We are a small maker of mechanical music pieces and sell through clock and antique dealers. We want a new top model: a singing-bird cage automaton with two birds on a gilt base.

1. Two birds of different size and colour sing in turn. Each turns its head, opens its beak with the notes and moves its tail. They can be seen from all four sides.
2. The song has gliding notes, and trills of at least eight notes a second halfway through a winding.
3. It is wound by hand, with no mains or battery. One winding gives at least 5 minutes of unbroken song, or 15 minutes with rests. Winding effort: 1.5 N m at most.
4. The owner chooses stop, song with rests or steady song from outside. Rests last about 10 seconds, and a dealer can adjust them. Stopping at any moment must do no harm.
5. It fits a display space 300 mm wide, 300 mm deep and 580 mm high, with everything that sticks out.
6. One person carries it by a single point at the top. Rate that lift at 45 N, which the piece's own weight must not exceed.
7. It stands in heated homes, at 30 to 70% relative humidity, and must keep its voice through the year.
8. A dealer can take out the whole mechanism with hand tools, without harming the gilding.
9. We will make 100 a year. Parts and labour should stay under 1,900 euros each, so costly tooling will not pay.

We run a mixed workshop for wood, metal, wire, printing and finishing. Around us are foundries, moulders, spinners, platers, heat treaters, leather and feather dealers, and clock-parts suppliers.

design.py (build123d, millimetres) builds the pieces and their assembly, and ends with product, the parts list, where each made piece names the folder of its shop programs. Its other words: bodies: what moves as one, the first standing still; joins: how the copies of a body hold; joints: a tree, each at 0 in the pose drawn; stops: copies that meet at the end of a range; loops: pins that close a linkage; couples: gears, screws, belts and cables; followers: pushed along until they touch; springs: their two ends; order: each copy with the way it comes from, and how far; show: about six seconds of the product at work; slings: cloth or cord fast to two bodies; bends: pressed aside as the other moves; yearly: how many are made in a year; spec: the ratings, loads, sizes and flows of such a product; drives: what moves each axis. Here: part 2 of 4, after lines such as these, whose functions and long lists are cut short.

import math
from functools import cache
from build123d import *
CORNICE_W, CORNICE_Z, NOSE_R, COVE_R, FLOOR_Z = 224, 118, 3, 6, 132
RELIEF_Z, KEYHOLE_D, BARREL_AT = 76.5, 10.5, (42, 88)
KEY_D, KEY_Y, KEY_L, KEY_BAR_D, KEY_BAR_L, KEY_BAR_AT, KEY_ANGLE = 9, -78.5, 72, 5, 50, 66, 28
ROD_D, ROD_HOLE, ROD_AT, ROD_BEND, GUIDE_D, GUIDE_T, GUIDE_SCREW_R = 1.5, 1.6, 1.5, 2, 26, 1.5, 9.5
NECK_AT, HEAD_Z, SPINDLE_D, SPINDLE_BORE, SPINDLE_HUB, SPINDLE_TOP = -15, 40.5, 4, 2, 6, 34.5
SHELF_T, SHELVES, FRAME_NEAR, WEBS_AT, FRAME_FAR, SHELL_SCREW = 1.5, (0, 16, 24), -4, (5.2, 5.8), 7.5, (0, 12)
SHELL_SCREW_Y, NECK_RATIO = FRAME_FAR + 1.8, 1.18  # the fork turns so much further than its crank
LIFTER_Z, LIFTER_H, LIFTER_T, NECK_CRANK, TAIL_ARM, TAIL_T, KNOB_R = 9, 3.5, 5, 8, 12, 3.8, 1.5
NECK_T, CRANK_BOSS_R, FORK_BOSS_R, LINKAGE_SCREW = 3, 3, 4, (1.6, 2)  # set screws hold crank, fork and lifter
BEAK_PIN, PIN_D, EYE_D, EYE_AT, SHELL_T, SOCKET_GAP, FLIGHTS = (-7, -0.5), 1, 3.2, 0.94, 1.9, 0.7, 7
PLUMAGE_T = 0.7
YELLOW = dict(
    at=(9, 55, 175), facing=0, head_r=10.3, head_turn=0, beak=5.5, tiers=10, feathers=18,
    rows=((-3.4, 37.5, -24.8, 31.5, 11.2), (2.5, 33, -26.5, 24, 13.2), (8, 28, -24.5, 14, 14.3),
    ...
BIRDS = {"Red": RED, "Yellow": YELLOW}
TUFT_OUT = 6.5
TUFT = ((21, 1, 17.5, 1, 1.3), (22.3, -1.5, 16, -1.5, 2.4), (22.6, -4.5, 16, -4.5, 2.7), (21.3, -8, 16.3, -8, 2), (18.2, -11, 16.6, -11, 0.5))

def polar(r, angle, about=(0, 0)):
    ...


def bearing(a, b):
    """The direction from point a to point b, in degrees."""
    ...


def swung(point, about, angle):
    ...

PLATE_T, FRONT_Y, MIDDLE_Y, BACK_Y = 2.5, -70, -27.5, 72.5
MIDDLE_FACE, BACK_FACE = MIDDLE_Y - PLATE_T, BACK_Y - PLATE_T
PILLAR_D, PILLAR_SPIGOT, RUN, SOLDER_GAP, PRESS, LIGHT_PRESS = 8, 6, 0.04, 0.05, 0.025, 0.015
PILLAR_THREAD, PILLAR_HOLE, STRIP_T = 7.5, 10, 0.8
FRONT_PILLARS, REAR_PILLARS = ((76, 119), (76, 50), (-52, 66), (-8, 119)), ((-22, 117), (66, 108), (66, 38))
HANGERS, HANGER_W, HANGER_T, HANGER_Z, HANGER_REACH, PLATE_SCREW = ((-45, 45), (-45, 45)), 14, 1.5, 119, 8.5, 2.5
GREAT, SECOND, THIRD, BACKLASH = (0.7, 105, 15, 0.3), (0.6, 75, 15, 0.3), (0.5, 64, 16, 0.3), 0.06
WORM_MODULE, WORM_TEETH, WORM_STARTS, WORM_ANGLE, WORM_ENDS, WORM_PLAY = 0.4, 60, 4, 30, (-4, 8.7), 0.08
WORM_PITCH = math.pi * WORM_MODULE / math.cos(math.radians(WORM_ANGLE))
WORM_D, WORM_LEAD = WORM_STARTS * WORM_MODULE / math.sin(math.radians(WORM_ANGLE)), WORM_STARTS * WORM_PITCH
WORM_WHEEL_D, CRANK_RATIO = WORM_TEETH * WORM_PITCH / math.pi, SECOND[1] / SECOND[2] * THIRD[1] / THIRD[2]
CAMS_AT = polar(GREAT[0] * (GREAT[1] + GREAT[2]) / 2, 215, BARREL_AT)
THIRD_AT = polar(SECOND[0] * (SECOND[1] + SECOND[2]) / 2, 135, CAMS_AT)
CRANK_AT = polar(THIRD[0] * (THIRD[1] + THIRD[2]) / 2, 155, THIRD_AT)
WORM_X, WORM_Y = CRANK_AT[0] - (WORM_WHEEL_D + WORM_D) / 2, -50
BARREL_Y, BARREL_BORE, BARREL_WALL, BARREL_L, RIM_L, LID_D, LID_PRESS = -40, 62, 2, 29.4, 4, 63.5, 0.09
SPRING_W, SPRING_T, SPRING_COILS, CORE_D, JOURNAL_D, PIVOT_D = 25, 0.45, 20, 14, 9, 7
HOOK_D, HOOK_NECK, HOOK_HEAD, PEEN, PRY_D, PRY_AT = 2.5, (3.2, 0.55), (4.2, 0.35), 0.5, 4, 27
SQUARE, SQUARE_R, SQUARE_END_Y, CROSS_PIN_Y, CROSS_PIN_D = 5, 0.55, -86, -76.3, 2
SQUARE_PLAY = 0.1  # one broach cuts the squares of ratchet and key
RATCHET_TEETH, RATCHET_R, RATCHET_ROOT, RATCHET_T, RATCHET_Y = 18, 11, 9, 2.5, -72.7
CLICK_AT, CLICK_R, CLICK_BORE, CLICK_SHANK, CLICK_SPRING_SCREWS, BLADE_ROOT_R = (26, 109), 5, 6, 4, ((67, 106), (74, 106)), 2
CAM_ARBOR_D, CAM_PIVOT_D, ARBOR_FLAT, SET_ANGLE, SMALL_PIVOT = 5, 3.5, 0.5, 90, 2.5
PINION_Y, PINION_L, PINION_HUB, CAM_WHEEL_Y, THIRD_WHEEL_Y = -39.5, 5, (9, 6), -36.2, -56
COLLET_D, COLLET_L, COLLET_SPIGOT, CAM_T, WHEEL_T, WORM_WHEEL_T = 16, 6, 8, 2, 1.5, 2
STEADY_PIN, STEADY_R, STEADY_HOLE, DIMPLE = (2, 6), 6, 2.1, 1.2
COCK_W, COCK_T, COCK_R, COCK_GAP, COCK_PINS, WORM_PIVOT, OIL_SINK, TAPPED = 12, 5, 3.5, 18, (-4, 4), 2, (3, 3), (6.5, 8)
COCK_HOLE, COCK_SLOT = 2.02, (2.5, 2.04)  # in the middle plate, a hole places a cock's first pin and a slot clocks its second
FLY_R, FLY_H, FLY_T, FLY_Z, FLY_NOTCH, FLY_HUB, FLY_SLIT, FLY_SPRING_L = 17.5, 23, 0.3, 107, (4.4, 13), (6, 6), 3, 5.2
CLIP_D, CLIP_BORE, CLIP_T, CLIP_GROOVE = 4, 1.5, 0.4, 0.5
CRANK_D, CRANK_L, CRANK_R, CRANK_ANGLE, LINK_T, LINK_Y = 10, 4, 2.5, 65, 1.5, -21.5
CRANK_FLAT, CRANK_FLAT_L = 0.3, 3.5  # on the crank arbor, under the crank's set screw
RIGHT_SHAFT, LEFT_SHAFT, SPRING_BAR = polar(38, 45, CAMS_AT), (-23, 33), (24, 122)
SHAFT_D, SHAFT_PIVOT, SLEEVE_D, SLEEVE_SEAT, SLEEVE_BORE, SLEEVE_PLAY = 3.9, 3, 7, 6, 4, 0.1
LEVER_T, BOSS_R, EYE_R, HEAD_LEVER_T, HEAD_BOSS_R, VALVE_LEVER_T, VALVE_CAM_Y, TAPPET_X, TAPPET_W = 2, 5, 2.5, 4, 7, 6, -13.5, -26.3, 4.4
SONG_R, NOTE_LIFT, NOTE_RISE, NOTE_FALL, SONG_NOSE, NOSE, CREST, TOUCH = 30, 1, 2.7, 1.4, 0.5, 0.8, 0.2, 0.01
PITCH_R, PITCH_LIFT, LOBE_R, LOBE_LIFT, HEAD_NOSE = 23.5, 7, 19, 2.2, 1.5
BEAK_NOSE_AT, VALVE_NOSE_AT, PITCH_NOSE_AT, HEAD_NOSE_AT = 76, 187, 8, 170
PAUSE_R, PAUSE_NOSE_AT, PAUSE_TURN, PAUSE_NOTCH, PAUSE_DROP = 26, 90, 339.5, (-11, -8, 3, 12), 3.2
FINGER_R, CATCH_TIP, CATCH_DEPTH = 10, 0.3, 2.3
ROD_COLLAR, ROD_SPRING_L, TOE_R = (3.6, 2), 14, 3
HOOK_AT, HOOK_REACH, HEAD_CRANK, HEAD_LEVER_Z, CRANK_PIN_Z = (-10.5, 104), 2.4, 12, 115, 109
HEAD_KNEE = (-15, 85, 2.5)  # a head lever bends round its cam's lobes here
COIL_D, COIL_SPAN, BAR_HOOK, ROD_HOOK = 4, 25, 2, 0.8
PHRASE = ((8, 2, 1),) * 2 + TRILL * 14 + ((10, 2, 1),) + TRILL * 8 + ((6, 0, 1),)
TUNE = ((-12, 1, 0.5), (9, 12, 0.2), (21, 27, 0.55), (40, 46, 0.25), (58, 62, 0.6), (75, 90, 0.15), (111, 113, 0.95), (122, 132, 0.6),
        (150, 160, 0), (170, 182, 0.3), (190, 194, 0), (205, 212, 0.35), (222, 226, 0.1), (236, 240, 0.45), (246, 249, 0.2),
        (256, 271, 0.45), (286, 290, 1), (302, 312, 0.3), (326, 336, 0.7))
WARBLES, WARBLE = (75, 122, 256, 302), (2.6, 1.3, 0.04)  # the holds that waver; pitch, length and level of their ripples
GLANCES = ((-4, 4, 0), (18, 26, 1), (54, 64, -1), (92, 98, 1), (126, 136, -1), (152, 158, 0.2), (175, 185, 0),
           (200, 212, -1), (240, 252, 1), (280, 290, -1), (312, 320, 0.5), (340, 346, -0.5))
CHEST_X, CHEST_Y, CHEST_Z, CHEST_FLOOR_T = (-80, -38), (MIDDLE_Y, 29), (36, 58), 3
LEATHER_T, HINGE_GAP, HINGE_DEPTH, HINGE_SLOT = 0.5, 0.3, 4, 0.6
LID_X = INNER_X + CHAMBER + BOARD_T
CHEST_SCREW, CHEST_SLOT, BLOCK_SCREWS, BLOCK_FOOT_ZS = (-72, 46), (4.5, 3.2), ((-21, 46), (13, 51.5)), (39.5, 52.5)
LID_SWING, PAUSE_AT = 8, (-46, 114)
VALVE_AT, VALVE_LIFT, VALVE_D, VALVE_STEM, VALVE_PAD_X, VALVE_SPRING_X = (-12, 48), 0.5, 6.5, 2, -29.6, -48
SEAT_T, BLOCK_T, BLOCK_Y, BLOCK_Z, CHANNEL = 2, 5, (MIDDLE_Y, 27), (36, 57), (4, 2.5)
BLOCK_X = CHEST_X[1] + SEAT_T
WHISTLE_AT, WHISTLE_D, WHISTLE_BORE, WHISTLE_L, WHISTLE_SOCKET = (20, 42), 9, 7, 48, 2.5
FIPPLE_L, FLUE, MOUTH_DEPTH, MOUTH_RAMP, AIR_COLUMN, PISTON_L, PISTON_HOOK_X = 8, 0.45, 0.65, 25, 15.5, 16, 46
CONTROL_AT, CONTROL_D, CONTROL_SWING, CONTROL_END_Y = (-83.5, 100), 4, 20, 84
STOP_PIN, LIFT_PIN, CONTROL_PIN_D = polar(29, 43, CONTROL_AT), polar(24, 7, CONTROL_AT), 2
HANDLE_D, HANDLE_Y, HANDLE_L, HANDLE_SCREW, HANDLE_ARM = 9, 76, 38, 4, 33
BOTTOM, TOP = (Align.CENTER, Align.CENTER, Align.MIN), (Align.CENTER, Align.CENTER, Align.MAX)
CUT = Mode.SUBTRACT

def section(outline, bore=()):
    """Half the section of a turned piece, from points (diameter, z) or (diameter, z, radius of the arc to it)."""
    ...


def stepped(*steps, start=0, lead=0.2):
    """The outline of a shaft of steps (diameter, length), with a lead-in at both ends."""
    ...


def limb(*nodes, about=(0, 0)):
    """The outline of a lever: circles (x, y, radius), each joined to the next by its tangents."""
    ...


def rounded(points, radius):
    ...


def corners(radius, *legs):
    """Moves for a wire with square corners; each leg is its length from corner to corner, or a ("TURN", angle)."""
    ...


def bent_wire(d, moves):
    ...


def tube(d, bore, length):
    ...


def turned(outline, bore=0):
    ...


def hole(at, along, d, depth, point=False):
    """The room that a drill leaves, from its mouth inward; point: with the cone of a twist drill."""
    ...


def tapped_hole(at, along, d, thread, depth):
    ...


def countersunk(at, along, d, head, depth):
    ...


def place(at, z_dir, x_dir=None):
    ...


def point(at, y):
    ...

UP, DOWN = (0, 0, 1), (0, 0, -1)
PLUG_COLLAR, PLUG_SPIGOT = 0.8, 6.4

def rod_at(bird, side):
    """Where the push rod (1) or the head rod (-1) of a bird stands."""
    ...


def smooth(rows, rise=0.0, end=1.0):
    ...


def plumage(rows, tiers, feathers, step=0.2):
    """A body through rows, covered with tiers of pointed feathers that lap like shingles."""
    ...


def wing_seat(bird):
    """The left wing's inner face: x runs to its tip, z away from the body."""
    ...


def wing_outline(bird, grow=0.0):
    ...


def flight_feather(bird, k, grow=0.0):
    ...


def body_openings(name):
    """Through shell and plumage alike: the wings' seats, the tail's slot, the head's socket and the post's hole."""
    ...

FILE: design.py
@cache
def shell(name):
    """A bird's bare body before it is parted."""
    bird = BIRDS[name]
    x, z = bird["tail_pin"]
    seat = wing_seat(bird)
    with BuildPart() as room:
        add(smooth(bird["rows"], -SHELL_T, 0.8))
        with BuildPart(mode=CUT):  # wall behind the wings
            extrude(Pos(seat.z_dir * -1.4) * wing_outline(bird, 1.4), amount=12, dir=seat.z_dir)
            mirror(about=Plane.XZ)
        with BuildSketch(Plane.XZ.offset(-FRAME_FAR)):  # room for the frame
            Polygon(*FRAME_OUTLINE, align=None)
            offset(amount=0.3, kind=Kind.INTERSECTION)
        extrude(amount=FRAME_FAR - FRAME_NEAR + 0.3)
        with BuildSketch(Plane.XZ.offset(-FRAME_FAR)):  # boss for the screw into the frame
            with Locations(SHELL_SCREW):
                Circle(3.5)
        extrude(amount=-10, mode=CUT)
    with BuildPart() as body:
        add(smooth(bird["rows"], -PLUMAGE_T))
        add([room.part, *body_openings(name), hole((x, -4.3, z), (0, 1, 0), PIN_D + 0.1, 8.6),
             Pos(*point(SHELL_SCREW, SHELL_SCREW_Y)) * Rot(90, 0, 0) * turned([(4.6, -8), (4.6, 0), (2.2, 1.2), (2.2, 3)])], mode=CUT)
    return body.part


@cache
def body_plumage(name):
    bird = BIRDS[name]
    with BuildPart() as coat:
        add(plumage(bird["rows"], bird["tiers"], bird["feathers"]))
        add([smooth(bird["rows"], -PLUMAGE_T), *body_openings(name)], mode=CUT)
    return coat.part


def half_of(whole, side):
    """The left (-1) or right (1) half."""
    with BuildPart() as half:
        add(whole)
        split(bisect_by=Plane.XZ, keep=Keep.TOP if side < 0 else Keep.BOTTOM)
    return half.part


def make_body(name, side):
    return half_of(shell(name), side)


def make_plumage(name, side):
    return half_of(body_plumage(name), side)


@cache
def make_left_wing(name):
    bird = BIRDS[name]
    (length, width), seat = bird["wing"], wing_seat(bird)
    coverts = [(x * length, h * width, x * length, -h * width, t * width) for x, h, t in
               ((0.035, 0.1, 0.06), (0.1, 0.29, 0.14), (0.2, 0.38, 0.18), (0.32, 0.42, 0.19), (0.44, 0.41, 0.17), (0.55, 0.3, 0.09))]
    with BuildPart() as wing:
        add(seat.location * Pos(0, 0, 0.5) * Rot(90, 0, 0) * plumage(coverts, 5, 10))
        split(bisect_by=seat.offset(0.8))
        extrude(wing_outline(bird), amount=1.2, dir=seat.z_dir)
        for k in range(FLIGHTS):  # each laps the one below
            extrude(flight_feather(bird, k), amount=1.5 + 0.011 * width * k, dir=seat.z_dir)
    return wing.part


def make_right_wing(name):
    with BuildPart() as wing:
        mirror(make_left_wing(name), about=Plane.XZ)
    return wing.part


def make_tuft():
    with BuildPart() as tuft:
        add(Pos(0, -TUFT_OUT, 0) * plumage(TUFT, 4, 7))
        add(plumage(YELLOW["rows"], YELLOW["tiers"], YELLOW["feathers"]), mode=CUT)
    return tuft.part


def tail_lever(bird):
    knob = bird["knob_z"] - bird["tail_pin"][1]
    return Plane.XZ * limb((-TAIL_ARM, knob, KNOB_R), (-TAIL_ARM / 2, knob / 2 - 0.7, 1.3), (0, 0, 2.2), (*polar(bird["tail_root"] + 4, -bird["tail_slope"]), 1.3))


def make_tail_lever(name):
    """About its pin; the knob rises under the lifter by the tail's weight."""
    with BuildPart() as lever:
        extrude(tail_lever(BIRDS[name]), amount=TAIL_T / 2, both=True)
        add(hole((0, -TAIL_T, 0), (0, 1, 0), PIN_D + 0.2, 2 * TAIL_T), mode=CUT)
    return lever.part


def make_tail(name):
    """A bunch of quills, glued round the end of the tail lever."""
    bird = BIRDS[name]
    root, (wide, deep) = bird["tail_root"], bird["quill"]
    along = Plane(Rot(0, 90 + bird["tail_slope"], 0))
    with BuildPart() as tail:
        for length, spread, rise in bird["quills"]:
            for side in (-1, 1) if spread else (0,):
                rings = [(f, Plane(along.location * Pos(-rise * (0.12 + 0.88 * f), side * spread * (0.3 + 0.7 * f), root + (length - root) * f) * Rot(0, 0, 90 - 40 * side)), size)
                         for f, size in ((0, 0.6), (0.35, 0.85), (0.75, 1), (0.93, 0.85), (1, 0.35))]
                add(Solid.make_loft([plane * Wire.make_polygon([(wide * size, 0), (wide * size / 2, deep * size), (-wide * size / 2, deep * size), (-wide * size, 0),
                                                                (-wide * size / 2, -deep * size), (wide * size / 2, -deep * size)]) for f, plane, size in rings]))
        extrude(tail_lever(bird), amount=TAIL_T / 2, both=True, mode=CUT)
    return tail.part


def face_x(bird):
    return -1.18 * bird["head_r"]


def eye_way(side):
    return Vector(-0.42, side * 0.86, 0.3).normalized()


def head_rows(bird):
    r = bird["head_r"]
    return [(f * r, g * r, f * r, -g * r, g * r) for f, g in ((-1.18, 0.32), (-0.92, 0.55), (-0.58, 0.82), (-0.15, 0.99), (0.3, 0.955), (0.7, 0.72), (0.97, 0.22))]


def head_openings(bird):
    """Through skull and plumage alike: the slot for the beaks, the mouth, and the sockets of spindle and eyes."""
    r, z = bird["head_r"], BEAK_PIN[1]
    eye_socket = turned([(0, -EYE_D / 2 - 0.03), (EYE_D + 0.06, 0, -EYE_D / 2 - 0.03), (EYE_D + 0.06, 4)])
    return [Pos(-2 * r, -1.7, z - 2.7) * Solid.make_box(2 * r, 3.4, 6.05), Pos(-2 * r - 9, -2.9, z - 5.5) * Solid.make_box(2 * r, 5.8, 5.7),
            hole((0, 0, SPINDLE_TOP - HEAD_Z), DOWN, SPINDLE_HUB + 0.1, r),
            *[Plane(eye_way(side) * EYE_AT * r, z_dir=eye_way(side)) * eye_socket for side in (-1, 1)]]


def make_head(name):
    """The bare skull."""
    bird = BIRDS[name]
    r, (x, z) = bird["head_r"], BEAK_PIN
    with BuildPart() as head:
        add(smooth(head_rows(bird), -PLUMAGE_T))
        add([Pos(1.5, 0, 2) * Rot(90, 0, 0) * Solid.make_sphere(0.6 * r), Pos(x - 1.5, -1.7, z) * Solid.make_box(8, 3.4, 4.6),  # room for the lower beak's heel
             hole((0, 0, 0), DOWN, 2.6, r), hole((x, -r, z), (0, 1, 0), PIN_D + 0.05, 2 * r), *head_openings(bird)], mode=CUT)
    return head.part


@cache
def head_plumage(name):
    bird = BIRDS[name]
    with BuildPart() as hood:
        add(plumage(head_rows(bird), 6, 14, 0.15))
        add([smooth(head_rows(bird), -PLUMAGE_T), *head_openings(bird)], mode=CUT)
    return hood.part


def make_cheek(name, side):
    return half_of(head_plumage(name), side)


def mandible(start, length, width, height):
    """Half a horn that points to -x, flat at z = 0."""
    with BuildPart() as horn:
        for f, size in ((0, 1), (0.5, 0.68), (1, 0.14)):
            with BuildSketch(Plane.YZ.offset(start - f * length)):
                with BuildLine():
                    arc = ThreePointArc((-width * size, 0), (0, height * size), (width * size, 0))
                    Line(arc @ 1, arc @ 0)
                make_face()
        loft()
    return horn.part


def make_upper_beak(name):
    bird = BIRDS[name]
    with BuildPart() as beak:
        add(mandible(0, bird["beak"], 3, 3.1))
        Box(2, 3.3, 3.1, align=(Align.MIN, Align.CENTER, Align.MIN))  # tenon
    return beak.part


def make_lower_beak(name):
    """About its pin; the heel outweighs the bill, and the beak wire lifts it."""
    bird = BIRDS[name]
    with BuildPart() as beak:
        with BuildSketch(Plane.XZ):
            Circle(1.6)
            Polygon((0, 0), (13, 0), (13, 2.2), (11.5, 3.2), (6, 3.2), (3, 1.5), (0, 1.5), align=None)
            Polygon((0, 0), (-4, 0), (-4, -1.5), (0, -1.5), align=None)
            Circle(PIN_D / 2 + 0.1, mode=CUT)
        extrude(amount=1.4, both=True)
        add(mandible(-3, BEAK_PIN[0] - 3 - face_x(bird) + bird["beak"] - 0.5, 2.6, -2.2))
    return beak.part


FRAME_OUTLINE = ((-5, 0), (5, 0), (5, 14), (1.5, 19), (1.5, SHELVES[2] + SHELF_T), (-18.5, SHELVES[2] + SHELF_T), (-18.5, 15), (-5, 3))
SPINDLE = stepped((SPINDLE_D - RUN, SHELVES[2] + SHELF_T - SHELVES[1]), (SPINDLE_HUB, SPINDLE_TOP - SHELVES[2] - SHELF_T), start=SHELVES[1])
LIFTER_HOLES = ((NECK_AT, ROD_D + SOLDER_GAP), (-ROD_AT, ROD_HOLE + 0.1), (ROD_AT, ROD_D + SOLDER_GAP))
CRANK_Z, FORK_Z = SHELVES[1] + SHELF_T, SHELVES[2] - NECK_T - 0.1


def make_bird_frame():
    """Three shelves on a web: the lowest sits on the post, the other two carry the neck spindle and the head rod."""
    with BuildPart() as frame:
        with BuildSketch(Plane.XZ.offset(-FRAME_FAR)):
            Polygon(*FRAME_OUTLINE, align=None)
        extrude(amount=FRAME_FAR - FRAME_NEAR)
        for low, high, web in zip(SHELVES, SHELVES[1:], WEBS_AT):
            with Locations((0, web, low + SHELF_T)):
                Box(50, 20, high - low - SHELF_T, align=(Align.CENTER, Align.MAX, Align.MIN), mode=CUT)
        add([hole((0, 0, 0), UP, PLUG_SPIGOT, SHELF_T), hole((NECK_AT, 0, SHELVES[1]), UP, SPINDLE_D, 10),
             hole((-ROD_AT, 0, SHELVES[1]), UP, ROD_HOLE, 10), hole((SHELL_SCREW[0], FRAME_FAR, SHELL_SCREW[1]), (0, -1, 0), 2, 3)], mode=CUT)
    return frame.part


def make_neck_spindle():
    return turned(SPINDLE, SPINDLE_BORE)


def linkage_thread(x, z):
    """Tapped right through; its set screw goes in from the bird's left."""
    return hole((x, LIFTER_T, z), (0, -1, 0), LINKAGE_SCREW[0], 2 * LIFTER_T)


def make_neck_crank():
    with BuildPart() as crank:
        with BuildSketch():
            add(limb((0, 0, CRANK_BOSS_R), (-NECK_CRANK, 0, 2)))
            with Locations((0, 0), (-NECK_CRANK, 0)):
                Circle((ROD_D + SOLDER_GAP) / 2, mode=CUT)
        extrude(amount=NECK_T)
        add(linkage_thread(0, NECK_T / 2), mode=CUT)
    return crank.part


def make_neck_fork():
    with BuildPart() as fork:
        with BuildSketch():
            add(limb((0, 0, FORK_BOSS_R), (7.5, 0, 1.9)))
            Circle(SPINDLE_D / 2, mode=CUT)
            with Locations((6.25, 0)):
                SlotOverall(4.3, ROD_D + 0.4, mode=CUT)
        extrude(amount=NECK_T)
        add(linkage_thread(0, NECK_T / 2), mode=CUT)
    return fork.part


def make_lifter(name):
    """On top of the push rod: its finger holds the tail's knob down, and the beak wire slides in it to set the beak shut."""
    bird = BIRDS[name]
    x, z, top = bird["tail_pin"][0] - TAIL_ARM, bird["knob_z"] + KNOB_R + TOUCH - ROD_LIFT[name], LIFTER_Z + LIFTER_H
    with BuildPart() as lifter:
        with BuildSketch(Plane.XZ):
            Polygon((NECK_AT - 2.5, LIFTER_Z), (4, LIFTER_Z), (x - 4.2, z), (x + 3, z), (x + 3, z + 3), (x - 3, z + 3), (5, top), (NECK_AT - 2.5, top), align=None)
        extrude(amount=LIFTER_T / 2, both=True)
        add([hole((at, 0, LIFTER_Z), UP, d, LIFTER_H) for at, d in LIFTER_HOLES], mode=CUT)
        add([linkage_thread(at, LIFTER_Z + LIFTER_H / 2) for at in (NECK_AT, ROD_AT)], mode=CUT)
    return lifter.part


BEAK_WIRE = [("FEED", HEAD_Z + BEAK_PIN[1] - LIFTER_Z - TOUCH)]
HEAD_CRANK_Z = FLOOR_Z - GUIDE_T - ROD_BEND - 0.3


def push_rod_moves(bird):
    """From its top: down the post, across to the lever, and back over the lever's toe."""
    return corners(ROD_BEND, bird["at"][2] + LIFTER_Z + LIFTER_H - HOOK_AT[1], rod_at(bird, 1)[0] - HOOK_AT[0], ("TURN", 90), HOOK_REACH + LEVER_T + 1.5)


def head_rod_moves(bird):
    """From its top: down the post, out as a crank, and down again as the crank's pin."""
    return corners(ROD_BEND, bird["at"][2] + SHELVES[2] + SHELF_T - HEAD_CRANK_Z, HEAD_CRANK, ("TURN", 180), HEAD_CRANK_Z - CRANK_PIN_Z)


def make_push_rod(name):
    return bent_wire(ROD_D, push_rod_moves(BIRDS[name]))


def make_head_rod(name):
    return bent_wire(ROD_D, head_rod_moves(BIRDS[name]))


def make_beak_wire():
    return bent_wire(ROD_D, BEAK_WIRE)


# ---------------------------------------------------------------- movement: frame
BLOCK_MID = (sum(BLOCK_Y) / 2, sum(BLOCK_Z) / 2)
COCK_ZS = (CRANK_AT[1] - (COCK_GAP + COCK_T) / 2, CRANK_AT[1] + (COCK_GAP + COCK_T) / 2)
COCK_SCREWS, COCK_DOWELS = [(WORM_X, z) for z in COCK_ZS], [(WORM_X + x, z) for z in COCK_ZS for x in COCK_PINS]
COCK_HOLES, COCK_SLOTS = COCK_DOWELS[::2], COCK_DOWELS[1::2]
BLOCK_FEET = [(BLOCK_X + BLOCK_T / 2, z) for z in BLOCK_FOOT_ZS]
LID_HINGE = (LID_X, CHEST_Z[1] + HINGE_GAP / 2)
TRAIN_HOLES = [(BARREL_AT, PIVOT_D), (THIRD_AT, SMALL_PIVOT), (CRANK_AT, SMALL_PIVOT), *[(at, PILLAR_SPIGOT) for at in FRONT_PILLARS]]
LEVER_HOLES = [(CONTROL_AT, CONTROL_D), *[(at, PILLAR_SPIGOT) for at in REAR_PILLARS],
               *[(at, SHAFT_PIVOT) for at in (RIGHT_SHAFT, LEFT_SHAFT, SPRING_BAR)]]
FRONT_HOLES, BACK_HOLES = ([*holes, (CAMS_AT, CAM_PIVOT_D)] for holes in (TRAIN_HOLES, LEVER_HOLES))
FRONT_THREADS, BACK_THREADS = ([((x, HANGER_Z), PLATE_SCREW) for x in xs] for xs in HANGERS)
FRONT_THREADS += [(at, 2) for at in CLICK_SPRING_SCREWS]


def pillar_outline(length):
    spigot = (PILLAR_SPIGOT - RUN, PLATE_T - 0.2)
    return stepped(spigot, (PILLAR_D, length), spigot, start=-spigot[1], lead=0.3)


def pillar(length):
    with BuildPart() as part:
        outline = pillar_outline(length)
        revolve(section(outline), Axis.Z)
        add([tapped_hole((0, 0, z), way, 4, PILLAR_THREAD, PILLAR_HOLE) for z, way in ((outline[0][1], UP), (outline[-1][1], DOWN))], mode=CUT)
    return part.part


def make_front_pillar():
    return pillar(MIDDLE_FACE - FRONT_Y)


def make_rear_pillar():
    return pillar(BACK_FACE - MIDDLE_Y)


def plate(outline, holes, windows):
    with BuildPart() as part:
        with BuildSketch():
            add(rounded(outline, 5))
            add(windows, mode=CUT)
            for at, d in holes:
                with Locations(at):
                    Circle(d / 2, mode=CUT)
        extrude(amount=PLATE_T)
    return part.part


def make_front_plate():
    with BuildPart() as part:
        add(plate(((-59, 59), (-2, 52), (83, 42), (83, 127), (-59, 127)), FRONT_HOLES + FRONT_THREADS,
                  [rounded(((24, 59), (67, 55), (74, 92), (60, 92), (50, 72), (24, 72)), 4),
                   rounded(((-52, 77), (-38, 77), (-38, 99), (-16, 99), (-16, 110), (-52, 110)), 4)]))
        add(countersunk((*CLICK_AT, 0), UP, CLICK_SHANK, CLICK_SHANK + 2 * PEEN, PLATE_T), mode=CUT)
    return part.part


def banking(about, pin, d, width, first, last):
    """The slot whose ends stop a pin of diameter d, when it has swung by first and by last."""
    r = math.dist(about, pin)
    short = math.degrees((width - d) / 2 / r)
    with BuildSketch() as slot:
        with BuildLine(mode=Mode.PRIVATE):
            arc = CenterArc(about, r, bearing(about, pin) + first + short, last - first - 2 * short)
        SlotArc(arc, width)
    return slot.sketch


def make_middle_plate():
    holes = TRAIN_HOLES + LEVER_HOLES + [(CAMS_AT, CAM_ARBOR_D)]
    holes += [(at, PLATE_SCREW + 0.2) for at in COCK_SCREWS + BLOCK_FEET] + [(at, COCK_HOLE) for at in COCK_HOLES]
    with BuildSketch() as slots:
        with Locations(CHEST_SCREW):
            SlotOverall(*CHEST_SLOT)
        with Locations(*COCK_SLOTS):
            SlotOverall(*COCK_SLOT)
    return plate(((-88.5, 37), (-34, 32), (-29, 27.5), (-12, 27.5), (60, 31), (83, 36), (83, 128), (-72, 128), (-88.5, 110)), holes,
                 [slots.sketch, banking(CONTROL_AT, LIFT_PIN, CONTROL_PIN_D, 2.3, -CONTROL_SWING, CONTROL_SWING), banking(LID_HINGE, PAUSE_AT, ROD_D, 3, -LID_SWING, 0),
                  rounded(((22, 42), (56, 42), (68, 60), (68, 74), (22, 74)), 5), rounded(((-80, 62), (-61, 62), (-61, 87), (-80, 87)), 5),
                  rounded(((-26, 42), (12, 38), (12, 54), (-8, 56), (-14, 70), (-26, 70)), 5), rounded(((-14, 94), (4, 80), (24, 82), (24, 110), (-14, 108)), 5)])


def make_back_plate():
    return plate(((-88.5, 94), (-50, 78), (-30, 27.5), (73, 31), (73, 128), (-58, 128), (-88.5, 107)), BACK_HOLES + BACK_THREADS,
                 [rounded(((-14, 40), (57, 42), (62, 98), (46, 98), (40, 80), (18, 57), (-2, 56), (-20, 60)), 4),
                  rounded(((-28, 70), (10, 73), (26, 92), (22, 112), (-12, 109), (-64, 104), (-42, 86)), 4)])


HANGER_LEG, HANGER_FLANGE = FLOOR_Z - HANGER_Z + 6, HANGER_REACH + 4.5


def make_hanger():
    """An angle: its leg lies on a plate at y = 0, its flange under the floor at z = 0."""
    with BuildPart() as hanger:
        with BuildSketch(Plane.YZ):
            Polygon((0, -HANGER_LEG), (HANGER_T, -HANGER_LEG), (HANGER_T, -HANGER_T), (HANGER_FLANGE, -HANGER_T), (HANGER_FLANGE, 0), (0, 0), align=None)
        extrude(amount=HANGER_W / 2, both=True)
        for corner, radius in ((0, 2 * HANGER_T), (HANGER_T, HANGER_T)):
            fillet(hanger.edges().filter_by(Axis.X).sort_by_distance((0, corner, -corner))[0], radius)
        add([hole((0, 0, HANGER_Z - FLOOR_Z), (0, 1, 0), PLATE_SCREW + 0.2, HANGER_T), hole((0, HANGER_REACH, 0), DOWN, 3.2, HANGER_T)], mode=CUT)
    return hanger.part


# ---------------------------------------------------------------- movement: motor and train
def tip_d(module, teeth, shift, helix=0):
    return module * (teeth / math.cos(math.radians(helix)) + 2 + 2 * shift)


def gear(module, teeth, shift, backlash=BACKLASH, helix=0):
    """Involute teeth of 20 degrees, one of them on x."""
    slant = math.cos(math.radians(helix))
    pitch, pressure = module * teeth / 2 / slant, math.atan(math.tan(math.radians(20)) / slant)
    base, root, tip = pitch * math.cos(pressure), pitch + module * (shift - 1.25), tip_d(module, teeth, shift, helix) / 2

    def half(r):
        roll = math.acos(min(base / r, 1))
        thick = module * (math.pi / 2 / slant + 2 * shift * math.tan(pressure)) - backlash
        return math.degrees(thick / (2 * pitch) + math.tan(pressure) - pressure - math.tan(roll) + roll)

    low = max(base, root)
    edges = []
    for k in range(teeth):
        a, gap = 360 * k / teeth, 360 / teeth
        for side in (-1, 1):
            edges.append(Edge.make_three_point_arc(*[polar(r, a + side * half(r)) for r in (low, 0.6 * low + 0.4 * tip, tip)]))
            if low > root:
                edges.append(Edge.make_line(polar(root, a + side * half(low)), polar(low, a + side * half(low))))
        edges.append(Edge.make_three_point_arc(polar(tip, a - half(tip)), polar(tip, a), polar(tip, a + half(tip))))
        edges.append(Edge.make_three_point_arc(polar(root, a + half(low)), polar(root, a + gap / 2), polar(root, a + gap - half(low))))
    return Face(Wire(edges))


def wheel_of(stage):
    return stage[0], stage[1], -stage[3]


def pinion_of(stage):
    return stage[0], stage[2], stage[3]


def meshed(stage, wheel_at, pinion_at, pinion_angle):
    """How a wheel is turned so that its teeth enter those of its pinion."""
    line = bearing(wheel_at, pinion_at)
    return (line + ((line + 180 - pinion_angle) * stage[2] + 180) / stage[1]) % (360 / stage[1])


def crossings(hub_r, rim_r, spoke=3):
    """The five openings between a wheel's spokes."""
    with BuildSketch() as openings:
        Circle(rim_r)
        Circle(hub_r, mode=CUT)
        with PolarLocations(rim_r / 2 + 1, 5):
            Rectangle(rim_r, spoke, mode=CUT)
        fillet(openings.vertices(), 1)
    return openings.sketch


def wheel(outline, bore, thickness, openings=None):
    with BuildPart() as part:
        with BuildSketch():
            add(outline)
            Circle(bore / 2, mode=CUT)
            if openings:
                add(openings, mode=CUT)
        extrude(amount=thickness)
    return part.part


def pinned_wheel(outline, angle, openings=None):
    """A cam or wheel for a collet; it stands at angle when its steady pin is opposite the set screw."""
    with BuildPart() as part:
        add(wheel(outline, COLLET_SPIGOT, CAM_T, openings))
        add(hole((*polar(-STEADY_R, SET_ANGLE - angle), 0), UP, STEADY_HOLE, CAM_T), mode=CUT)
    return part.part


def rivet(d, grip, *steps):
    """The outline of a stud with a shoulder at z = 0, whose tail is peened into a countersink."""
    shank = d - SOLDER_GAP
    return [(shank + 2 * PEEN, -grip), (shank, PEEN - grip), *stepped((shank, grip), *steps, start=-grip, lead=0.1)[2:]]


BARREL_D = BARREL_BORE + 2 * BARREL_WALL
HOOK_Z, BARREL_ANGLE = BARREL_L / 2, meshed(GREAT, BARREL_AT, CAMS_AT, SET_ANGLE)
BARREL_BORES = [(JOURNAL_D, 0), (JOURNAL_D, BARREL_WALL), (BARREL_BORE, BARREL_WALL), (BARREL_BORE, BARREL_L - BARREL_WALL),
                (LID_D, BARREL_L - BARREL_WALL), (LID_D, BARREL_L)]
BARREL_LID = stepped((LID_D + LID_PRESS, BARREL_WALL))
# The mainspring's hooks are riveted through the barrel's wall and through the arbor, and end a little under the far face
HOOK_SEATS, HOOK_SUNK = (BARREL_BORE / 2 - 0.05, CORE_D / 2), (0.05, 0.25)
BARREL_HOOK = rivet(HOOK_D, BARREL_D / 2 - HOOK_SEATS[0] - HOOK_SUNK[0], HOOK_NECK, HOOK_HEAD)
ARBOR_HOOK = rivet(HOOK_D, CORE_D - HOOK_SUNK[1], HOOK_NECK, HOOK_HEAD)
HOOK_SINKS = [HOOK_D + 2 * (PEEN + sunk) for sunk in HOOK_SUNK]
# Along the barrel arbor from the barrel's rear face forward
FRONT_Z = BARREL_Y - FRONT_Y

SQUARE_Z = FRONT_Z + PLATE_T + 0.1
BARREL_ARBOR = stepped((PIVOT_D - RUN, PLATE_T + 0.1), (JOURNAL_D - RUN, MIDDLE_FACE - BARREL_Y + BARREL_WALL), (CORE_D, BARREL_L - 2 * BARREL_WALL - 0.2),
                       (JOURNAL_D - RUN, FRONT_Z - BARREL_L + BARREL_WALL), (PIVOT_D - RUN, FRONT_Y - SQUARE_END_Y + 0.1), start=BARREL_Y - MIDDLE_Y, lead=0.3)


def make_barrel():
    with BuildPart() as barrel:
        revolve(section([(BARREL_D, 0), (BARREL_D, BARREL_L)], BARREL_BORES), Axis.Z)
        with BuildSketch():
            add(gear(*wheel_of(GREAT)))
            Circle(BARREL_BORE / 2, mode=CUT)
        extrude(amount=RIM_L)
        add(countersunk((0, BARREL_D / 2, HOOK_Z), (0, -1, 0), HOOK_D, HOOK_SINKS[0], 2 * BARREL_WALL), mode=CUT)
    return barrel.part


def make_barrel_lid():
    with BuildPart() as lid:
        add(turned(BARREL_LID, JOURNAL_D))
        add(hole((PRY_AT, 0, 0), UP, PRY_D, BARREL_WALL), mode=CUT)  # to oil the spring, and to lever the lid off
    return lid.part


def make_barrel_hook():
    """Its head keeps the mainspring's eye on it."""
    return turned(BARREL_HOOK)


def make_arbor_hook():
    return turned(ARBOR_HOOK)


def winding_square(play=-RUN):
    with BuildSketch() as square:
        RectangleRounded(SQUARE + play, SQUARE + play, SQUARE_R)
    return square.sketch


def make_barrel_arbor():
    with BuildPart() as arbor:
        revolve(section(BARREL_ARBOR), Axis.Z)
        with BuildSketch(Plane.XY.offset(SQUARE_Z)):
            Circle(PIVOT_D)
            add(winding_square(), mode=CUT)
        extrude(amount=BARREL_Y - SQUARE_END_Y, mode=CUT)
        add([Rot(0, 0, BARREL_ANGLE - KEY_ANGLE) * countersunk((0, -CORE_D / 2, HOOK_Z), (0, 1, 0), HOOK_D, HOOK_SINKS[1], CORE_D),
             hole((-SQUARE, 0, BARREL_Y - CROSS_PIN_Y), (1, 0, 0), CROSS_PIN_D, 2 * SQUARE)], mode=CUT)
    return arbor.part


def make_mainspring():
    # With an eye at each end for its hooks; drawn half wound, with even coils
    first, last = CORE_D / 2 + 0.02, BARREL_BORE / 2 - SPRING_T - 0.02
    pitch = (last - first) / SPRING_COILS
    with BuildPart() as spring:
        with BuildSketch():
            with BuildLine():
                for k in range(2 * SPRING_COILS + 1):
                    for face in (0, SPRING_T):
                        CenterArc((pitch / 2 * (k % 2), 0), first + k * pitch / 2 + face, 180 * (k % 2), 180)
                Line((first, 0), (first + SPRING_T, 0))
                Line((-last, 0), (-last - SPRING_T, 0))
            make_face()
        extrude(amount=SPRING_W / 2, both=True)
        eye = HOOK_HEAD[0] + 0.2
        add([hole((side * (eye - HOOK_NECK[0]) / 2, r - 0.6, 0), (0, 1, 0), eye, 1.15) for side, r in ((-1, first), (1, last))], mode=CUT)
    return spring.part


@cache
def ratchet_outline():
    """In the arbor's frame, with a gap straight up as the key stands."""
    step = 360 / RATCHET_TEETH
    with BuildSketch() as outline:
        Polygon(*[polar(r, 90 - KEY_ANGLE + k * step + a) for k in range(RATCHET_TEETH) for r, a in ((RATCHET_ROOT, 0), (RATCHET_R, step - 3), (RATCHET_R, step - 1))], align=None)
        fillet([v for v in outline.vertices() if math.hypot(v.X, v.Y) < RATCHET_ROOT + 0.1], NOSE)
    return outline.sketch


def make_ratchet():
    with BuildPart() as ratchet:
        with BuildSketch():
            add(ratchet_outline())
            add(winding_square(SQUARE_PLAY), mode=CUT)
        extrude(amount=RATCHET_T)
    return ratchet.part


def click_nose():
    gap = ratchet_outline().edges().filter_by(GeomType.CIRCLE).sort_by_distance((*polar(RATCHET_ROOT, 90 - KEY_ANGLE), 0))[0].arc_center
    return swung((BARREL_AT[0] + gap.X, BARREL_AT[1] + gap.Y), BARREL_AT, KEY_ANGLE)


CLICK_PAD = (37, 106)
CLICK_STUD = rivet(CLICK_SHANK, PLATE_T, (CLICK_BORE - 2 * RUN, RATCHET_T + 0.3), (CLICK_BORE + 2, 1))


def make_click():
    with BuildPart() as click:
        with BuildSketch():
            add(limb((*CLICK_AT, CLICK_R), (*CLICK_PAD, 2.4), (*click_nose(), NOSE - TOUCH), about=CLICK_AT))
            Circle(CLICK_BORE / 2, mode=CUT)
        extrude(amount=RATCHET_T)
    return click.part


def make_click_stud():
    """Riveted into the front plate, so that its shank and shoulder bear the wound spring."""
    return turned(CLICK_STUD)


def make_click_spring():
    """A foot and a thin blade with a rounded root, whose tip is drawn 0.3 into the click's back."""
    (near, far), tip = CLICK_SPRING_SCREWS, polar(2.4 + 0.8 - 0.3, 60, CLICK_PAD)
    with BuildPart() as spring:
        with BuildSketch():
            add(limb((*far, 3.4), (*near, 3.4), about=near))
            add(limb((near[0], near[1] + 2.6, 0.6), (tip[0] + 0.1, tip[1] + 0.1, 0.4), about=near))
            fillet(vertices().sort_by_distance((-3.4, 0, 0))[0], BLADE_ROOT_R)
            with Locations((tip[0] - near[0], tip[1] - near[1])):
                Circle(0.8)
            with Locations((0, 0), (far[0] - near[0], far[1] - near[1])):
                Circle(1.1, mode=CUT)
        extrude(amount=STRIP_T)
    return spring.part


KEY = stepped((KEY_D, KEY_L), lead=0.5)
KEY_BAR = stepped((KEY_BAR_D + PRESS, KEY_BAR_L), start=-KEY_BAR_L / 2, lead=0.4)
KEY_PIN = [(2.7, 0), (3 - SOLDER_GAP, 0.2), (3 - SOLDER_GAP, 2), (4, 2), (4, 6.5), (2, 8, -1.8)]
KEY_SOCKET = KEY_Y - SQUARE_END_Y


def make_key():
    with BuildPart() as key:
        revolve(section(KEY), Axis.Z)
        extrude(winding_square(SQUARE_PLAY), amount=KEY_SOCKET, dir=UP, mode=CUT)
        add([hole((0, 0, 0), UP, SQUARE + SQUARE_PLAY, KEY_SOCKET + 4, True), hole((0, 0, KEY_L), DOWN, 3.5, 1.5, True),
             hole((-KEY_D, 0, KEY_BAR_AT), (1, 0, 0), KEY_BAR_D, 2 * KEY_D), hole((0, 0, KEY_BAR_AT), (0, -1, 0), 3, KEY_D)], mode=CUT)
    return key.part


def make_key_bar():
    return turned(KEY_BAR)


def make_key_pin():
    """The stub under the key's head."""
    return turned(KEY_PIN)


# Arbors run from their rear ends forward; each is placed by the y at which its z is 0.
CAM_ARBOR = stepped((CAM_PIVOT_D - RUN, PLATE_T + 0.1), (CAM_ARBOR_D - RUN, BACK_FACE - FRONT_Y - 0.2), (CAM_PIVOT_D - RUN, PLATE_T + 0.1), start=-BACK_Y)
CAM_PINION = stepped((tip_d(*pinion_of(GREAT)), PINION_L), PINION_HUB)
COLLET = stepped((COLLET_SPIGOT - SOLDER_GAP, CAM_T), (COLLET_D, COLLET_L))
CONE_REACH, CAM_WHEEL_ANGLE = (CAM_ARBOR_D - RUN) / 2 - DIMPLE + 0.3, meshed(SECOND, CAMS_AT, THIRD_AT, 0)
THIRD_SEAT, WORM_SEAT, SMALL_PINION_L = 5, 3.5, 4
THIRD_PINION_Z, CRANK_PINION_Z = -CAM_WHEEL_Y - 1, -THIRD_WHEEL_Y - 1.2
PIVOT = (SMALL_PIVOT - RUN, PLATE_T + 0.1)
THIRD_ARBOR = stepped(PIVOT, (6, THIRD_PINION_Z + MIDDLE_FACE - 0.1), (tip_d(*pinion_of(SECOND)), SMALL_PINION_L), (6.5, -THIRD_WHEEL_Y - THIRD_PINION_Z - SMALL_PINION_L),
                      (THIRD_SEAT - SOLDER_GAP, THIRD_WHEEL_Y - FRONT_Y - 0.1), PIVOT, start=-MIDDLE_Y)
CRANK_Y = MIDDLE_Y + 0.3
WORM_WHEEL_Z = -WORM_Y + WORM_WHEEL_T / 2
CRANK_ARBOR = stepped((SMALL_PIVOT - RUN, CRANK_Y + CRANK_L - MIDDLE_FACE + 0.1), (WORM_SEAT - SOLDER_GAP, WORM_WHEEL_Z + MIDDLE_FACE - 0.1), (5, CRANK_PINION_Z - WORM_WHEEL_Z),
                      (tip_d(*pinion_of(THIRD)), SMALL_PINION_L), (4, -FRONT_Y - 0.1 - CRANK_PINION_Z - SMALL_PINION_L), PIVOT, start=-CRANK_Y - CRANK_L)


def dimples():
    """For each set screw on the cam arbor: its z along the arbor, and its side (1 or -1) in x."""
    hubs = [(facing * (CAM_T + COLLET_L) / 2 + CAM_T / 2 - y, -1 if turn else 1) for y, facing, turn in COLLET_SEATS]
    return [*hubs, (PINION_L + PINION_HUB[1] / 2 - PINION_Y, 1)]


def make_cam_arbor():
    with BuildPart() as arbor:
        revolve(section(CAM_ARBOR), Axis.Z)
        dimple = turned([(0, 0), (4 * DIMPLE, 2 * DIMPLE)])
        add([place((side * ((CAM_ARBOR_D - RUN) / 2 - DIMPLE), 0, z), (side, 0, 0)) * dimple for z, side in dimples()], mode=CUT)
    return arbor.part


def toothed(outline, teeth, start, length, bore=0):
    """A turned piece with teeth cut into one of its steps."""
    with BuildPart() as part:
        add(turned(outline, bore))
        with BuildSketch(Plane.XY.offset(start)):
            Circle(tip_d(*teeth))
            add(gear(*teeth), mode=CUT)
        extrude(amount=length, mode=CUT)
    return part.part


def make_cam_pinion():
    with BuildPart() as pinion:
        add(toothed(CAM_PINION, pinion_of(GREAT), 0, PINION_L, CAM_ARBOR_D))
        add(hole((0, 0, PINION_L + PINION_HUB[1] / 2), (1, 0, 0), 3, PINION_HUB[0]), mode=CUT)
    return pinion.part


def make_collet():
    with BuildPart() as collet:
        add(turned(COLLET, CAM_ARBOR_D))
        add([hole((0, 0, CAM_T + COLLET_L / 2), (1, 0, 0), 3, COLLET_D), hole((-STEADY_R, 0, CAM_T), UP, STEADY_PIN[0], COLLET_L)], mode=CUT)
    return collet.part


def make_cam_wheel():
    return pinned_wheel(gear(*wheel_of(SECOND)), CAM_WHEEL_ANGLE, crossings(8.5, 18.5))


def make_third_arbor():
    return toothed(THIRD_ARBOR, pinion_of(SECOND), THIRD_PINION_Z, SMALL_PINION_L)


def make_third_wheel():
    return wheel(gear(*wheel_of(THIRD)), THIRD_SEAT, WHEEL_T, crossings(5.5, 12.8, 2.2))


def make_crank_arbor():
    """Its flat keeps the crank in time under the blow of each pause."""
    with BuildPart() as arbor:
        add(toothed(CRANK_ARBOR, pinion_of(THIRD), CRANK_PINION_Z, SMALL_PINION_L))
        with Locations(Rot(0, 0, CRANK_ANGLE) * Pos(CRANK_FLAT - PIVOT[0] / 2, 0, CRANK_ARBOR[0][1])):
            Box(SMALL_PIVOT, SMALL_PIVOT, CRANK_FLAT_L, align=(Align.MAX, Align.CENTER, Align.MIN), mode=CUT)
    return arbor.part


def make_worm_wheel():
    """Its teeth slant as the worm's thread does, and one of them crosses x halfway up."""
    twist = math.degrees(2 * WORM_WHEEL_T * math.tan(math.radians(WORM_ANGLE)) / WORM_WHEEL_D)
    teeth = Rot(0, 0, -twist / 2) * gear(WORM_MODULE, WORM_TEETH, 0, WORM_PLAY, WORM_ANGLE)
    with BuildPart() as part:
        add(Solid.extrude_linear_with_rotation(teeth, (0, 0, 0), (0, 0, WORM_WHEEL_T), twist))
        add(hole((0, 0, 0), UP, WORM_SEAT, WORM_WHEEL_T), mode=CUT)
    return part.part


# ---------------------------------------------------------------- movement: governor and control
WORM_ROOT, WORM_TIP = WORM_D - 2.5 * WORM_MODULE, WORM_D + 2 * WORM_MODULE
WORM_FLANK = math.atan(math.tan(math.radians(20)) / math.cos(math.radians(WORM_ANGLE)))
WORM_GROOVE = WORM_PITCH / 2 + WORM_PLAY - 2.5 * WORM_MODULE * math.tan(WORM_FLANK)  # its width at the root
# Up the worm from the height of the crank: its foot, the fly's hub, and the undersides of the two clips and of their grooves
WORM_FOOT, FLY_HUB_Z = -COCK_GAP / 2 - COCK_T, COCK_GAP / 2 + COCK_T + 1
CLIP_ZS = (FLY_HUB_Z - CLIP_T, FLY_HUB_Z + FLY_HUB[1] + FLY_SPRING_L)
GROOVE_ZS = (CLIP_ZS[0], CLIP_ZS[1] + CLIP_T - CLIP_GROOVE)
WORM = stepped((WORM_PIVOT - RUN, WORM_ENDS[0] - WORM_FOOT), (WORM_TIP, WORM_ENDS[1] - WORM_ENDS[0]), (WORM_PIVOT - RUN, CLIP_ZS[1] + 1.6 - WORM_ENDS[1]), start=WORM_FOOT)
WORM[:2] = [(0.4, WORM_FOOT), (WORM_PIVOT - RUN, WORM_FOOT + 0.6)]  # the point on which it runs
FLY_HUB_OUTLINE, END_PLATE_SCREW = stepped(FLY_HUB), 7


def make_worm():
    """Right-handed, hard and polished, and run in clock oil; a groove faces x at z = 0."""
    depth = (WORM_TIP - WORM_ROOT) / 2 + 0.1
    flare = depth * math.tan(WORM_FLANK)
    with BuildPart() as groove:
        with BuildLine():
            Helix(WORM_LEAD, WORM_LEAD, WORM_D / 2)
        with BuildSketch(Plane.XZ):
            Polygon((WORM_ROOT / 2, -WORM_GROOVE / 2), (WORM_ROOT / 2 + depth, -WORM_GROOVE / 2 - flare),
                    (WORM_ROOT / 2 + depth, WORM_GROOVE / 2 + flare), (WORM_ROOT / 2, WORM_GROOVE / 2), align=None)
        sweep(is_frenet=True)
    with BuildPart() as worm:
        add(Rot(0, 0, 40) * turned(WORM))
        for k in range(math.floor(WORM_ENDS[0] / WORM_PITCH) - WORM_STARTS, math.ceil(WORM_ENDS[1] / WORM_PITCH) + 1):
            add(Pos(0, 0, k * WORM_PITCH) * groove.part, mode=CUT)
        add([Pos(0, 0, z) * tube(CLIP_D, CLIP_BORE, CLIP_GROOVE) for z in GROOVE_ZS], mode=CUT)
    return worm.part


COCK_REACH, COCK_PIN_DEPTH = WORM_Y - MIDDLE_FACE, STEADY_PIN[1] - PLATE_T + 1.5


def make_cock():
    """It stands on two steady pins in the middle plate, at y = 0; an oil sink leaves its pivot hole a short land."""
    with BuildPart() as cock:
        with BuildSketch():
            add(limb((0, -COCK_W / 2, COCK_W / 2), (0, COCK_REACH, COCK_R)))
            Rectangle(COCK_W, COCK_W / 2, align=(Align.CENTER, Align.MAX))
            with Locations((0, COCK_REACH)):
                Circle(WORM_PIVOT / 2, mode=CUT)
        extrude(amount=COCK_T / 2, both=True)
        add([tapped_hole((0, 0, 0), (0, -1, 0), PLATE_SCREW, *TAPPED), *[hole((x, 0, 0), (0, -1, 0), STEADY_PIN[0], COCK_PIN_DEPTH, True) for x in COCK_PINS],
             hole((0, COCK_REACH, COCK_T / 2), DOWN, *OIL_SINK), hole((0, COCK_REACH + END_PLATE_SCREW, -COCK_T), UP, 2, 2 * COCK_T)], mode=CUT)
    return cock.part


def make_end_plate():
    with BuildPart() as part:
        with BuildSketch():
            add(limb((0, 0, 2.5), (0, END_PLATE_SCREW, 3.5)))
            with Locations((0, END_PLATE_SCREW)):
                Circle(1.1, mode=CUT)
        extrude(amount=STRIP_T)
    return part.part


def make_fly_hub():
    """It is only friction-tight on the worm: it holds 1.5 N mm, four times what the train gives, and runs on when the crank is caught."""
    with BuildPart() as hub:
        add(turned(FLY_HUB_OUTLINE, WORM_PIVOT))
        with Locations((0, 0, FLY_HUB[1])):
            Box(FLY_T + 0.1, 2 * FLY_HUB[0], FLY_SLIT, align=TOP, mode=CUT)
    return hub.part


def make_fly():
    """It is notched round its hub, in whose slit it stands, and round the spring above."""
    seat = CRANK_AT[1] + FLY_HUB_Z + FLY_HUB[1] - FLY_SLIT - FLY_Z
    with BuildPart() as fly:
        with BuildSketch():
            RectangleRounded(2 * FLY_R, FLY_H, 1, align=(Align.CENTER, Align.MIN))
            for width, height in ((FLY_HUB[0] + 0.2, seat), FLY_NOTCH):
                Rectangle(width, 2 * height, mode=CUT)
        extrude(amount=FLY_T)
    return fly.part


CONTROL_ARBOR = stepped((CONTROL_D - RUN, CONTROL_END_Y - MIDDLE_FACE + 2))
CONTROL_COLLAR, WAVE_WASHER_T, WAVE_GAP = stepped((8, 5)), 0.5, 0.7  # the washer is drawn flat in its gap
HANDLE = [(HANDLE_D - 0.8, 0), (HANDLE_D, 0.4), (HANDLE_D, HANDLE_L - 2), (HANDLE_D - 4, HANDLE_L, -2)]
HANDLE_LEVER = [(3.6, 0), (4 - SOLDER_GAP, 0.3), (4 - SOLDER_GAP, 22), (7, 25, -4), (2, 28.3, -3.5)]


def make_control_lever():
    """Turned right, its stop pin comes sideways into the fly's circle, and turns aside a blade that stands in its way.
    Turned left, its lift pin holds the pause lever up. In the middle both are free."""
    with BuildPart() as lever:
        with BuildSketch():
            add(limb((*STOP_PIN, 2.8), (*CONTROL_AT, 4.5), (*LIFT_PIN, 2.8), about=CONTROL_AT))
            Circle(CONTROL_D / 2, mode=CUT)
            with Locations(*[(x - CONTROL_AT[0], z - CONTROL_AT[1]) for x, z in (STOP_PIN, LIFT_PIN)]):
                Circle((CONTROL_PIN_D + SOLDER_GAP) / 2, mode=CUT)
        extrude(amount=LEVER_T)
    return lever.part


def make_control_arbor():
    with BuildPart() as arbor:
        revolve(section(CONTROL_ARBOR), Axis.Z)
        with Locations((CONTROL_D / 2 - ARBOR_FLAT, 0, 0)):  # for the handle's set screw
            Box(2, CONTROL_D, CONTROL_END_Y - HANDLE_Y, align=(Align.MIN, Align.CENTER, Align.MIN), mode=CUT)
    return arbor.part


def make_control_collar():
    with BuildPart() as collar:
        add(turned(CONTROL_COLLAR, CONTROL_D))
        add(hole((0, 0, 2.5), (1, 0, 0), 2, 5), mode=CUT)
    return collar.part


def make_control_handle():
    with BuildPart() as handle:
        revolve(section(HANDLE), Axis.Z)
        add([hole((0, 0, 0), UP, CONTROL_D + 0.05, CONTROL_END_Y - HANDLE_Y + 1, True), hole((0, 0, HANDLE_SCREW), (1, 0, 0), 3, HANDLE_D),
             hole((-HANDLE_D, 0, HANDLE_ARM), (1, 0, 0), 4, 2 * HANDLE_D)], mode=CUT)
    return handle.part


def make_handle_lever():
    return turned(HANDLE_LEVER)


# ---------------------------------------------------------------- movement: cams and levers
def song(phrases):
    """The dwells, as (from, to, radius), of one or two phrases to a turn, each with its silence; the first note is half over at 0."""
    dwells, first = [], -NOTE_RISE - PHRASE[0][0] / 2
    for k in range(phrases):
        t = first + 180 * k
        for length, rest, lift in PHRASE:
            top = t + NOTE_RISE * lift
            low = top + length + NOTE_FALL * lift
            t = low + rest if rest else first + 360 * (k + 1) / phrases
            dwells += [(top, top + length, SONG_R + NOTE_LIFT * lift), (low, t, SONG_R)]
    return dwells


def tune():
    """The dwells of the pitch cam, with the ripples of those that waver."""
    dwells, (pitch, length, ripple) = [], WARBLE
    for start, end, level in TUNE:
        count = int((end - start - length) / pitch) + 1
        steps = [(start + k * pitch, start + k * pitch + length, level + ripple * (k % 2)) for k in range(count)]
        dwells += steps if start in WARBLES else [(start, end, level)]
    return [(start, end, PITCH_R + PITCH_LIFT * level) for start, end, level in dwells]


def cam_outline(dwells, corner, crest=0):
    """Arcs joined by straight flanks; a song cam's crests are sharper than its hollows. The cam turns left, and its follower stands on x."""
    with BuildSketch() as outline:
        with BuildLine():
            for (start, end, r), (following, _, next_r) in zip(dwells, dwells[1:] + dwells[:1]):
                ThreePointArc(polar(r, -start), polar(r, -(start + end) / 2), polar(r, -end))
                Line(polar(r, -end), polar(next_r, -following))
        make_face()
        sharp = [tuple(v) for v in outline.vertices() if crest and math.hypot(v.X, v.Y) > SONG_R + TOUCH]
        fillet([v for v in outline.vertices() if tuple(v) not in sharp], corner)
        if sharp:
            fillet([v for v in outline.vertices() if tuple(v) in sharp], crest)
    return outline.sketch


def make_valve_cam():
    return pinned_wheel(cam_outline(song(2), NOSE, CREST), VALVE_NOSE_AT, crossings(8.5, 26))


def make_beak_cam():
    return pinned_wheel(cam_outline(song(1), NOSE, CREST), BEAK_NOSE_AT, crossings(8.5, 26))


def make_pitch_cam():
    return pinned_wheel(cam_outline(tune(), NOSE), PITCH_NOSE_AT, crossings(8.5, 19.5))


def make_head_cam():
    return pinned_wheel(cam_outline([(a, b, LOBE_R + LOBE_LIFT * level) for a, b, level in GLANCES], 2), HEAD_NOSE_AT)


def finger(r, angle, nose, length, root):
    """The root and the tip of a finger that rests on a cam of radius r."""
    return (*polar(r + nose + length, angle, CAMS_AT), root), (*polar(r + nose + TOUCH, angle, CAMS_AT), nose)


def lever(pivot, limbs, openings=(), thickness=LEVER_T):
    with BuildPart() as part:
        with BuildSketch():
            for nodes in limbs:
                add(limb(*nodes, about=pivot))
            Circle((SLEEVE_SEAT + SOLDER_GAP) / 2, mode=CUT)
            for (x, z), length, width, angle in openings:
                with Locations((x - pivot[0], z - pivot[1])):
                    SlotOverall(length, width, rotation=angle, mode=CUT) if length > width else Circle(width / 2, mode=CUT)
        extrude(amount=thickness)
    return part.part


PITCH_EYE = polar(COIL_SPAN, -97, SPRING_BAR)
BEAK_FINGER = finger(SONG_R, BEAK_NOSE_AT, SONG_NOSE, 5.8, 2.4)


def note_swing():
    """How far a note turns a beak lever, which is to the right."""
    arm, centres, reach = math.dist(RIGHT_SHAFT, BEAK_FINGER[1][:2]), math.dist(RIGHT_SHAFT, CAMS_AT), SONG_R + SONG_NOSE + TOUCH
    rest, lifted = (math.acos((arm ** 2 + centres ** 2 - r ** 2) / (2 * arm * centres)) for r in (reach, reach + NOTE_LIFT))
    return math.degrees(lifted - rest)


NOTE_SWING = note_swing()
BEAK_TOE = (HOOK_AT[0], HOOK_AT[1] - ROD_D / 2 - TOUCH - TOE_R)
STROKE = swung(BEAK_TOE, RIGHT_SHAFT, -NOTE_SWING)[1] - BEAK_TOE[1] - 0.01
ROD_LIFT = {"Red": STROKE, "Yellow": 0}
GAPE = math.degrees(math.atan(STROKE / (-BEAK_PIN[0] - ROD_D / 2)))


def make_beak_lever():
    """The push rod rests on its toe."""
    return lever(RIGHT_SHAFT, [((*RIGHT_SHAFT, BOSS_R), BEAK_FINGER[0], (*BEAK_TOE, TOE_R)), BEAK_FINGER])


def make_pitch_lever():
    root, tip = finger(PITCH_R + PITCH_LIFT * TUNE[0][2], PITCH_NOSE_AT, SONG_NOSE, 9.3, 2.6)
    end = (PISTON_HOOK_X, WHISTLE_AT[1])
    return lever(RIGHT_SHAFT, [((*PITCH_EYE, EYE_R), (*RIGHT_SHAFT, BOSS_R), root, (end[0], end[1] + 1, 2.9), (end[0], end[1] - 2.8, 2.8)), (root, tip)],
                 [(end, 7, ROD_D + 0.4, 90), (PITCH_EYE, 2, 2, 0)])


def make_valve_lever():
    """Its tappet screw sets the note valve's lash."""
    root, tip = finger(SONG_R + NOTE_LIFT, VALVE_NOSE_AT, SONG_NOSE, 4.2, 1.8)
    shank = [(TAPPET_X, VALVE_AT[1] + side * TAPPET_W, TAPPET_W / 2) for side in (-1, 1)]
    with BuildPart() as part:
        add(lever(LEFT_SHAFT, [((*LEFT_SHAFT, BOSS_R), *shank, root, tip)], thickness=VALVE_LEVER_T))
        add(hole(TAPPET, (-1, 0, 0), 2, TAPPET_W), mode=CUT)
    return part.part


PAUSE_FINGER = finger(PAUSE_R, PAUSE_NOSE_AT, NOSE, 7, 2.6)


def make_pause_cam():
    """Its rim holds the pause lever up through the song."""
    fall, low, rise, high = (PAUSE_TURN + a for a in PAUSE_NOTCH)
    floor = math.dist(CAMS_AT, swung(PAUSE_FINGER[1][:2], RIGHT_SHAFT, PAUSE_DROP)) - NOSE - TOUCH
    return pinned_wheel(cam_outline([(high - 360, fall, PAUSE_R), (low, rise, floor)], 1), PAUSE_NOSE_AT, crossings(8.5, 21))


def make_pause_lever():
    """Drawn raised. It falls by its weight once the notch has come and the reservoir is full. Its hook is square to
    the line from its pivot, so that the crank neither draws it in nor throws it out; the pause wire slides under
    its ramp, and the control's lift pin under its tail."""
    caught = polar(FINGER_R, 90, CRANK_AT)
    way = bearing(RIGHT_SHAFT, caught)
    hook = [(*swung(polar(up, way - 90, polar(CATCH_TIP + TOUCH + r, way, caught)), RIGHT_SHAFT, -PAUSE_DROP), r) for up, r in ((-CATCH_DEPTH, CATCH_TIP), (5, 2.2))]
    empty, full = PAUSE_AT, swung(swung(PAUSE_AT, LID_HINGE, -LID_SWING), RIGHT_SHAFT, -PAUSE_DROP)
    ramp = [(*polar(ROD_D / 2 + TOUCH + 2, bearing(empty, full) + 90, p), 2) for p in (full, empty)]
    x, z = swung(LIFT_PIN, CONTROL_AT, CONTROL_SWING)
    tail = [(x + dx, z + CONTROL_PIN_D / 2 + TOUCH + 2, 2) for dx in (4, -1)]
    knee = (*polar(5, bearing(empty, full), ramp[0][:2]), 2)
    return lever(RIGHT_SHAFT, [((*RIGHT_SHAFT, BOSS_R), PAUSE_FINGER[0], hook[1], knee, *ramp, *tail), PAUSE_FINGER, hook])


def head_pin_x(bird):
    return rod_at(bird, -1)[0]


def make_head_lever(name):
    """Thick, so that the head rod's crank stays on it through its swing. Only its nose meets the cam, and its top passes under the crank's spring."""
    root, tip = finger(LOBE_R, HEAD_NOSE_AT, HEAD_NOSE, 8, 3)
    top = (head_pin_x(BIRDS[name]) + ROD_D / 2 + TOUCH + 2.5, HEAD_LEVER_Z)
    return lever(LEFT_SHAFT, [((*LEFT_SHAFT, HEAD_BOSS_R), root, HEAD_KNEE, (top[0] + 1.5, top[1] - 13, 2), (top[0] + 1.2, top[1] - 3, 1.8), (*top, 2.5)), (root, tip)],
                 thickness=HEAD_LEVER_T)
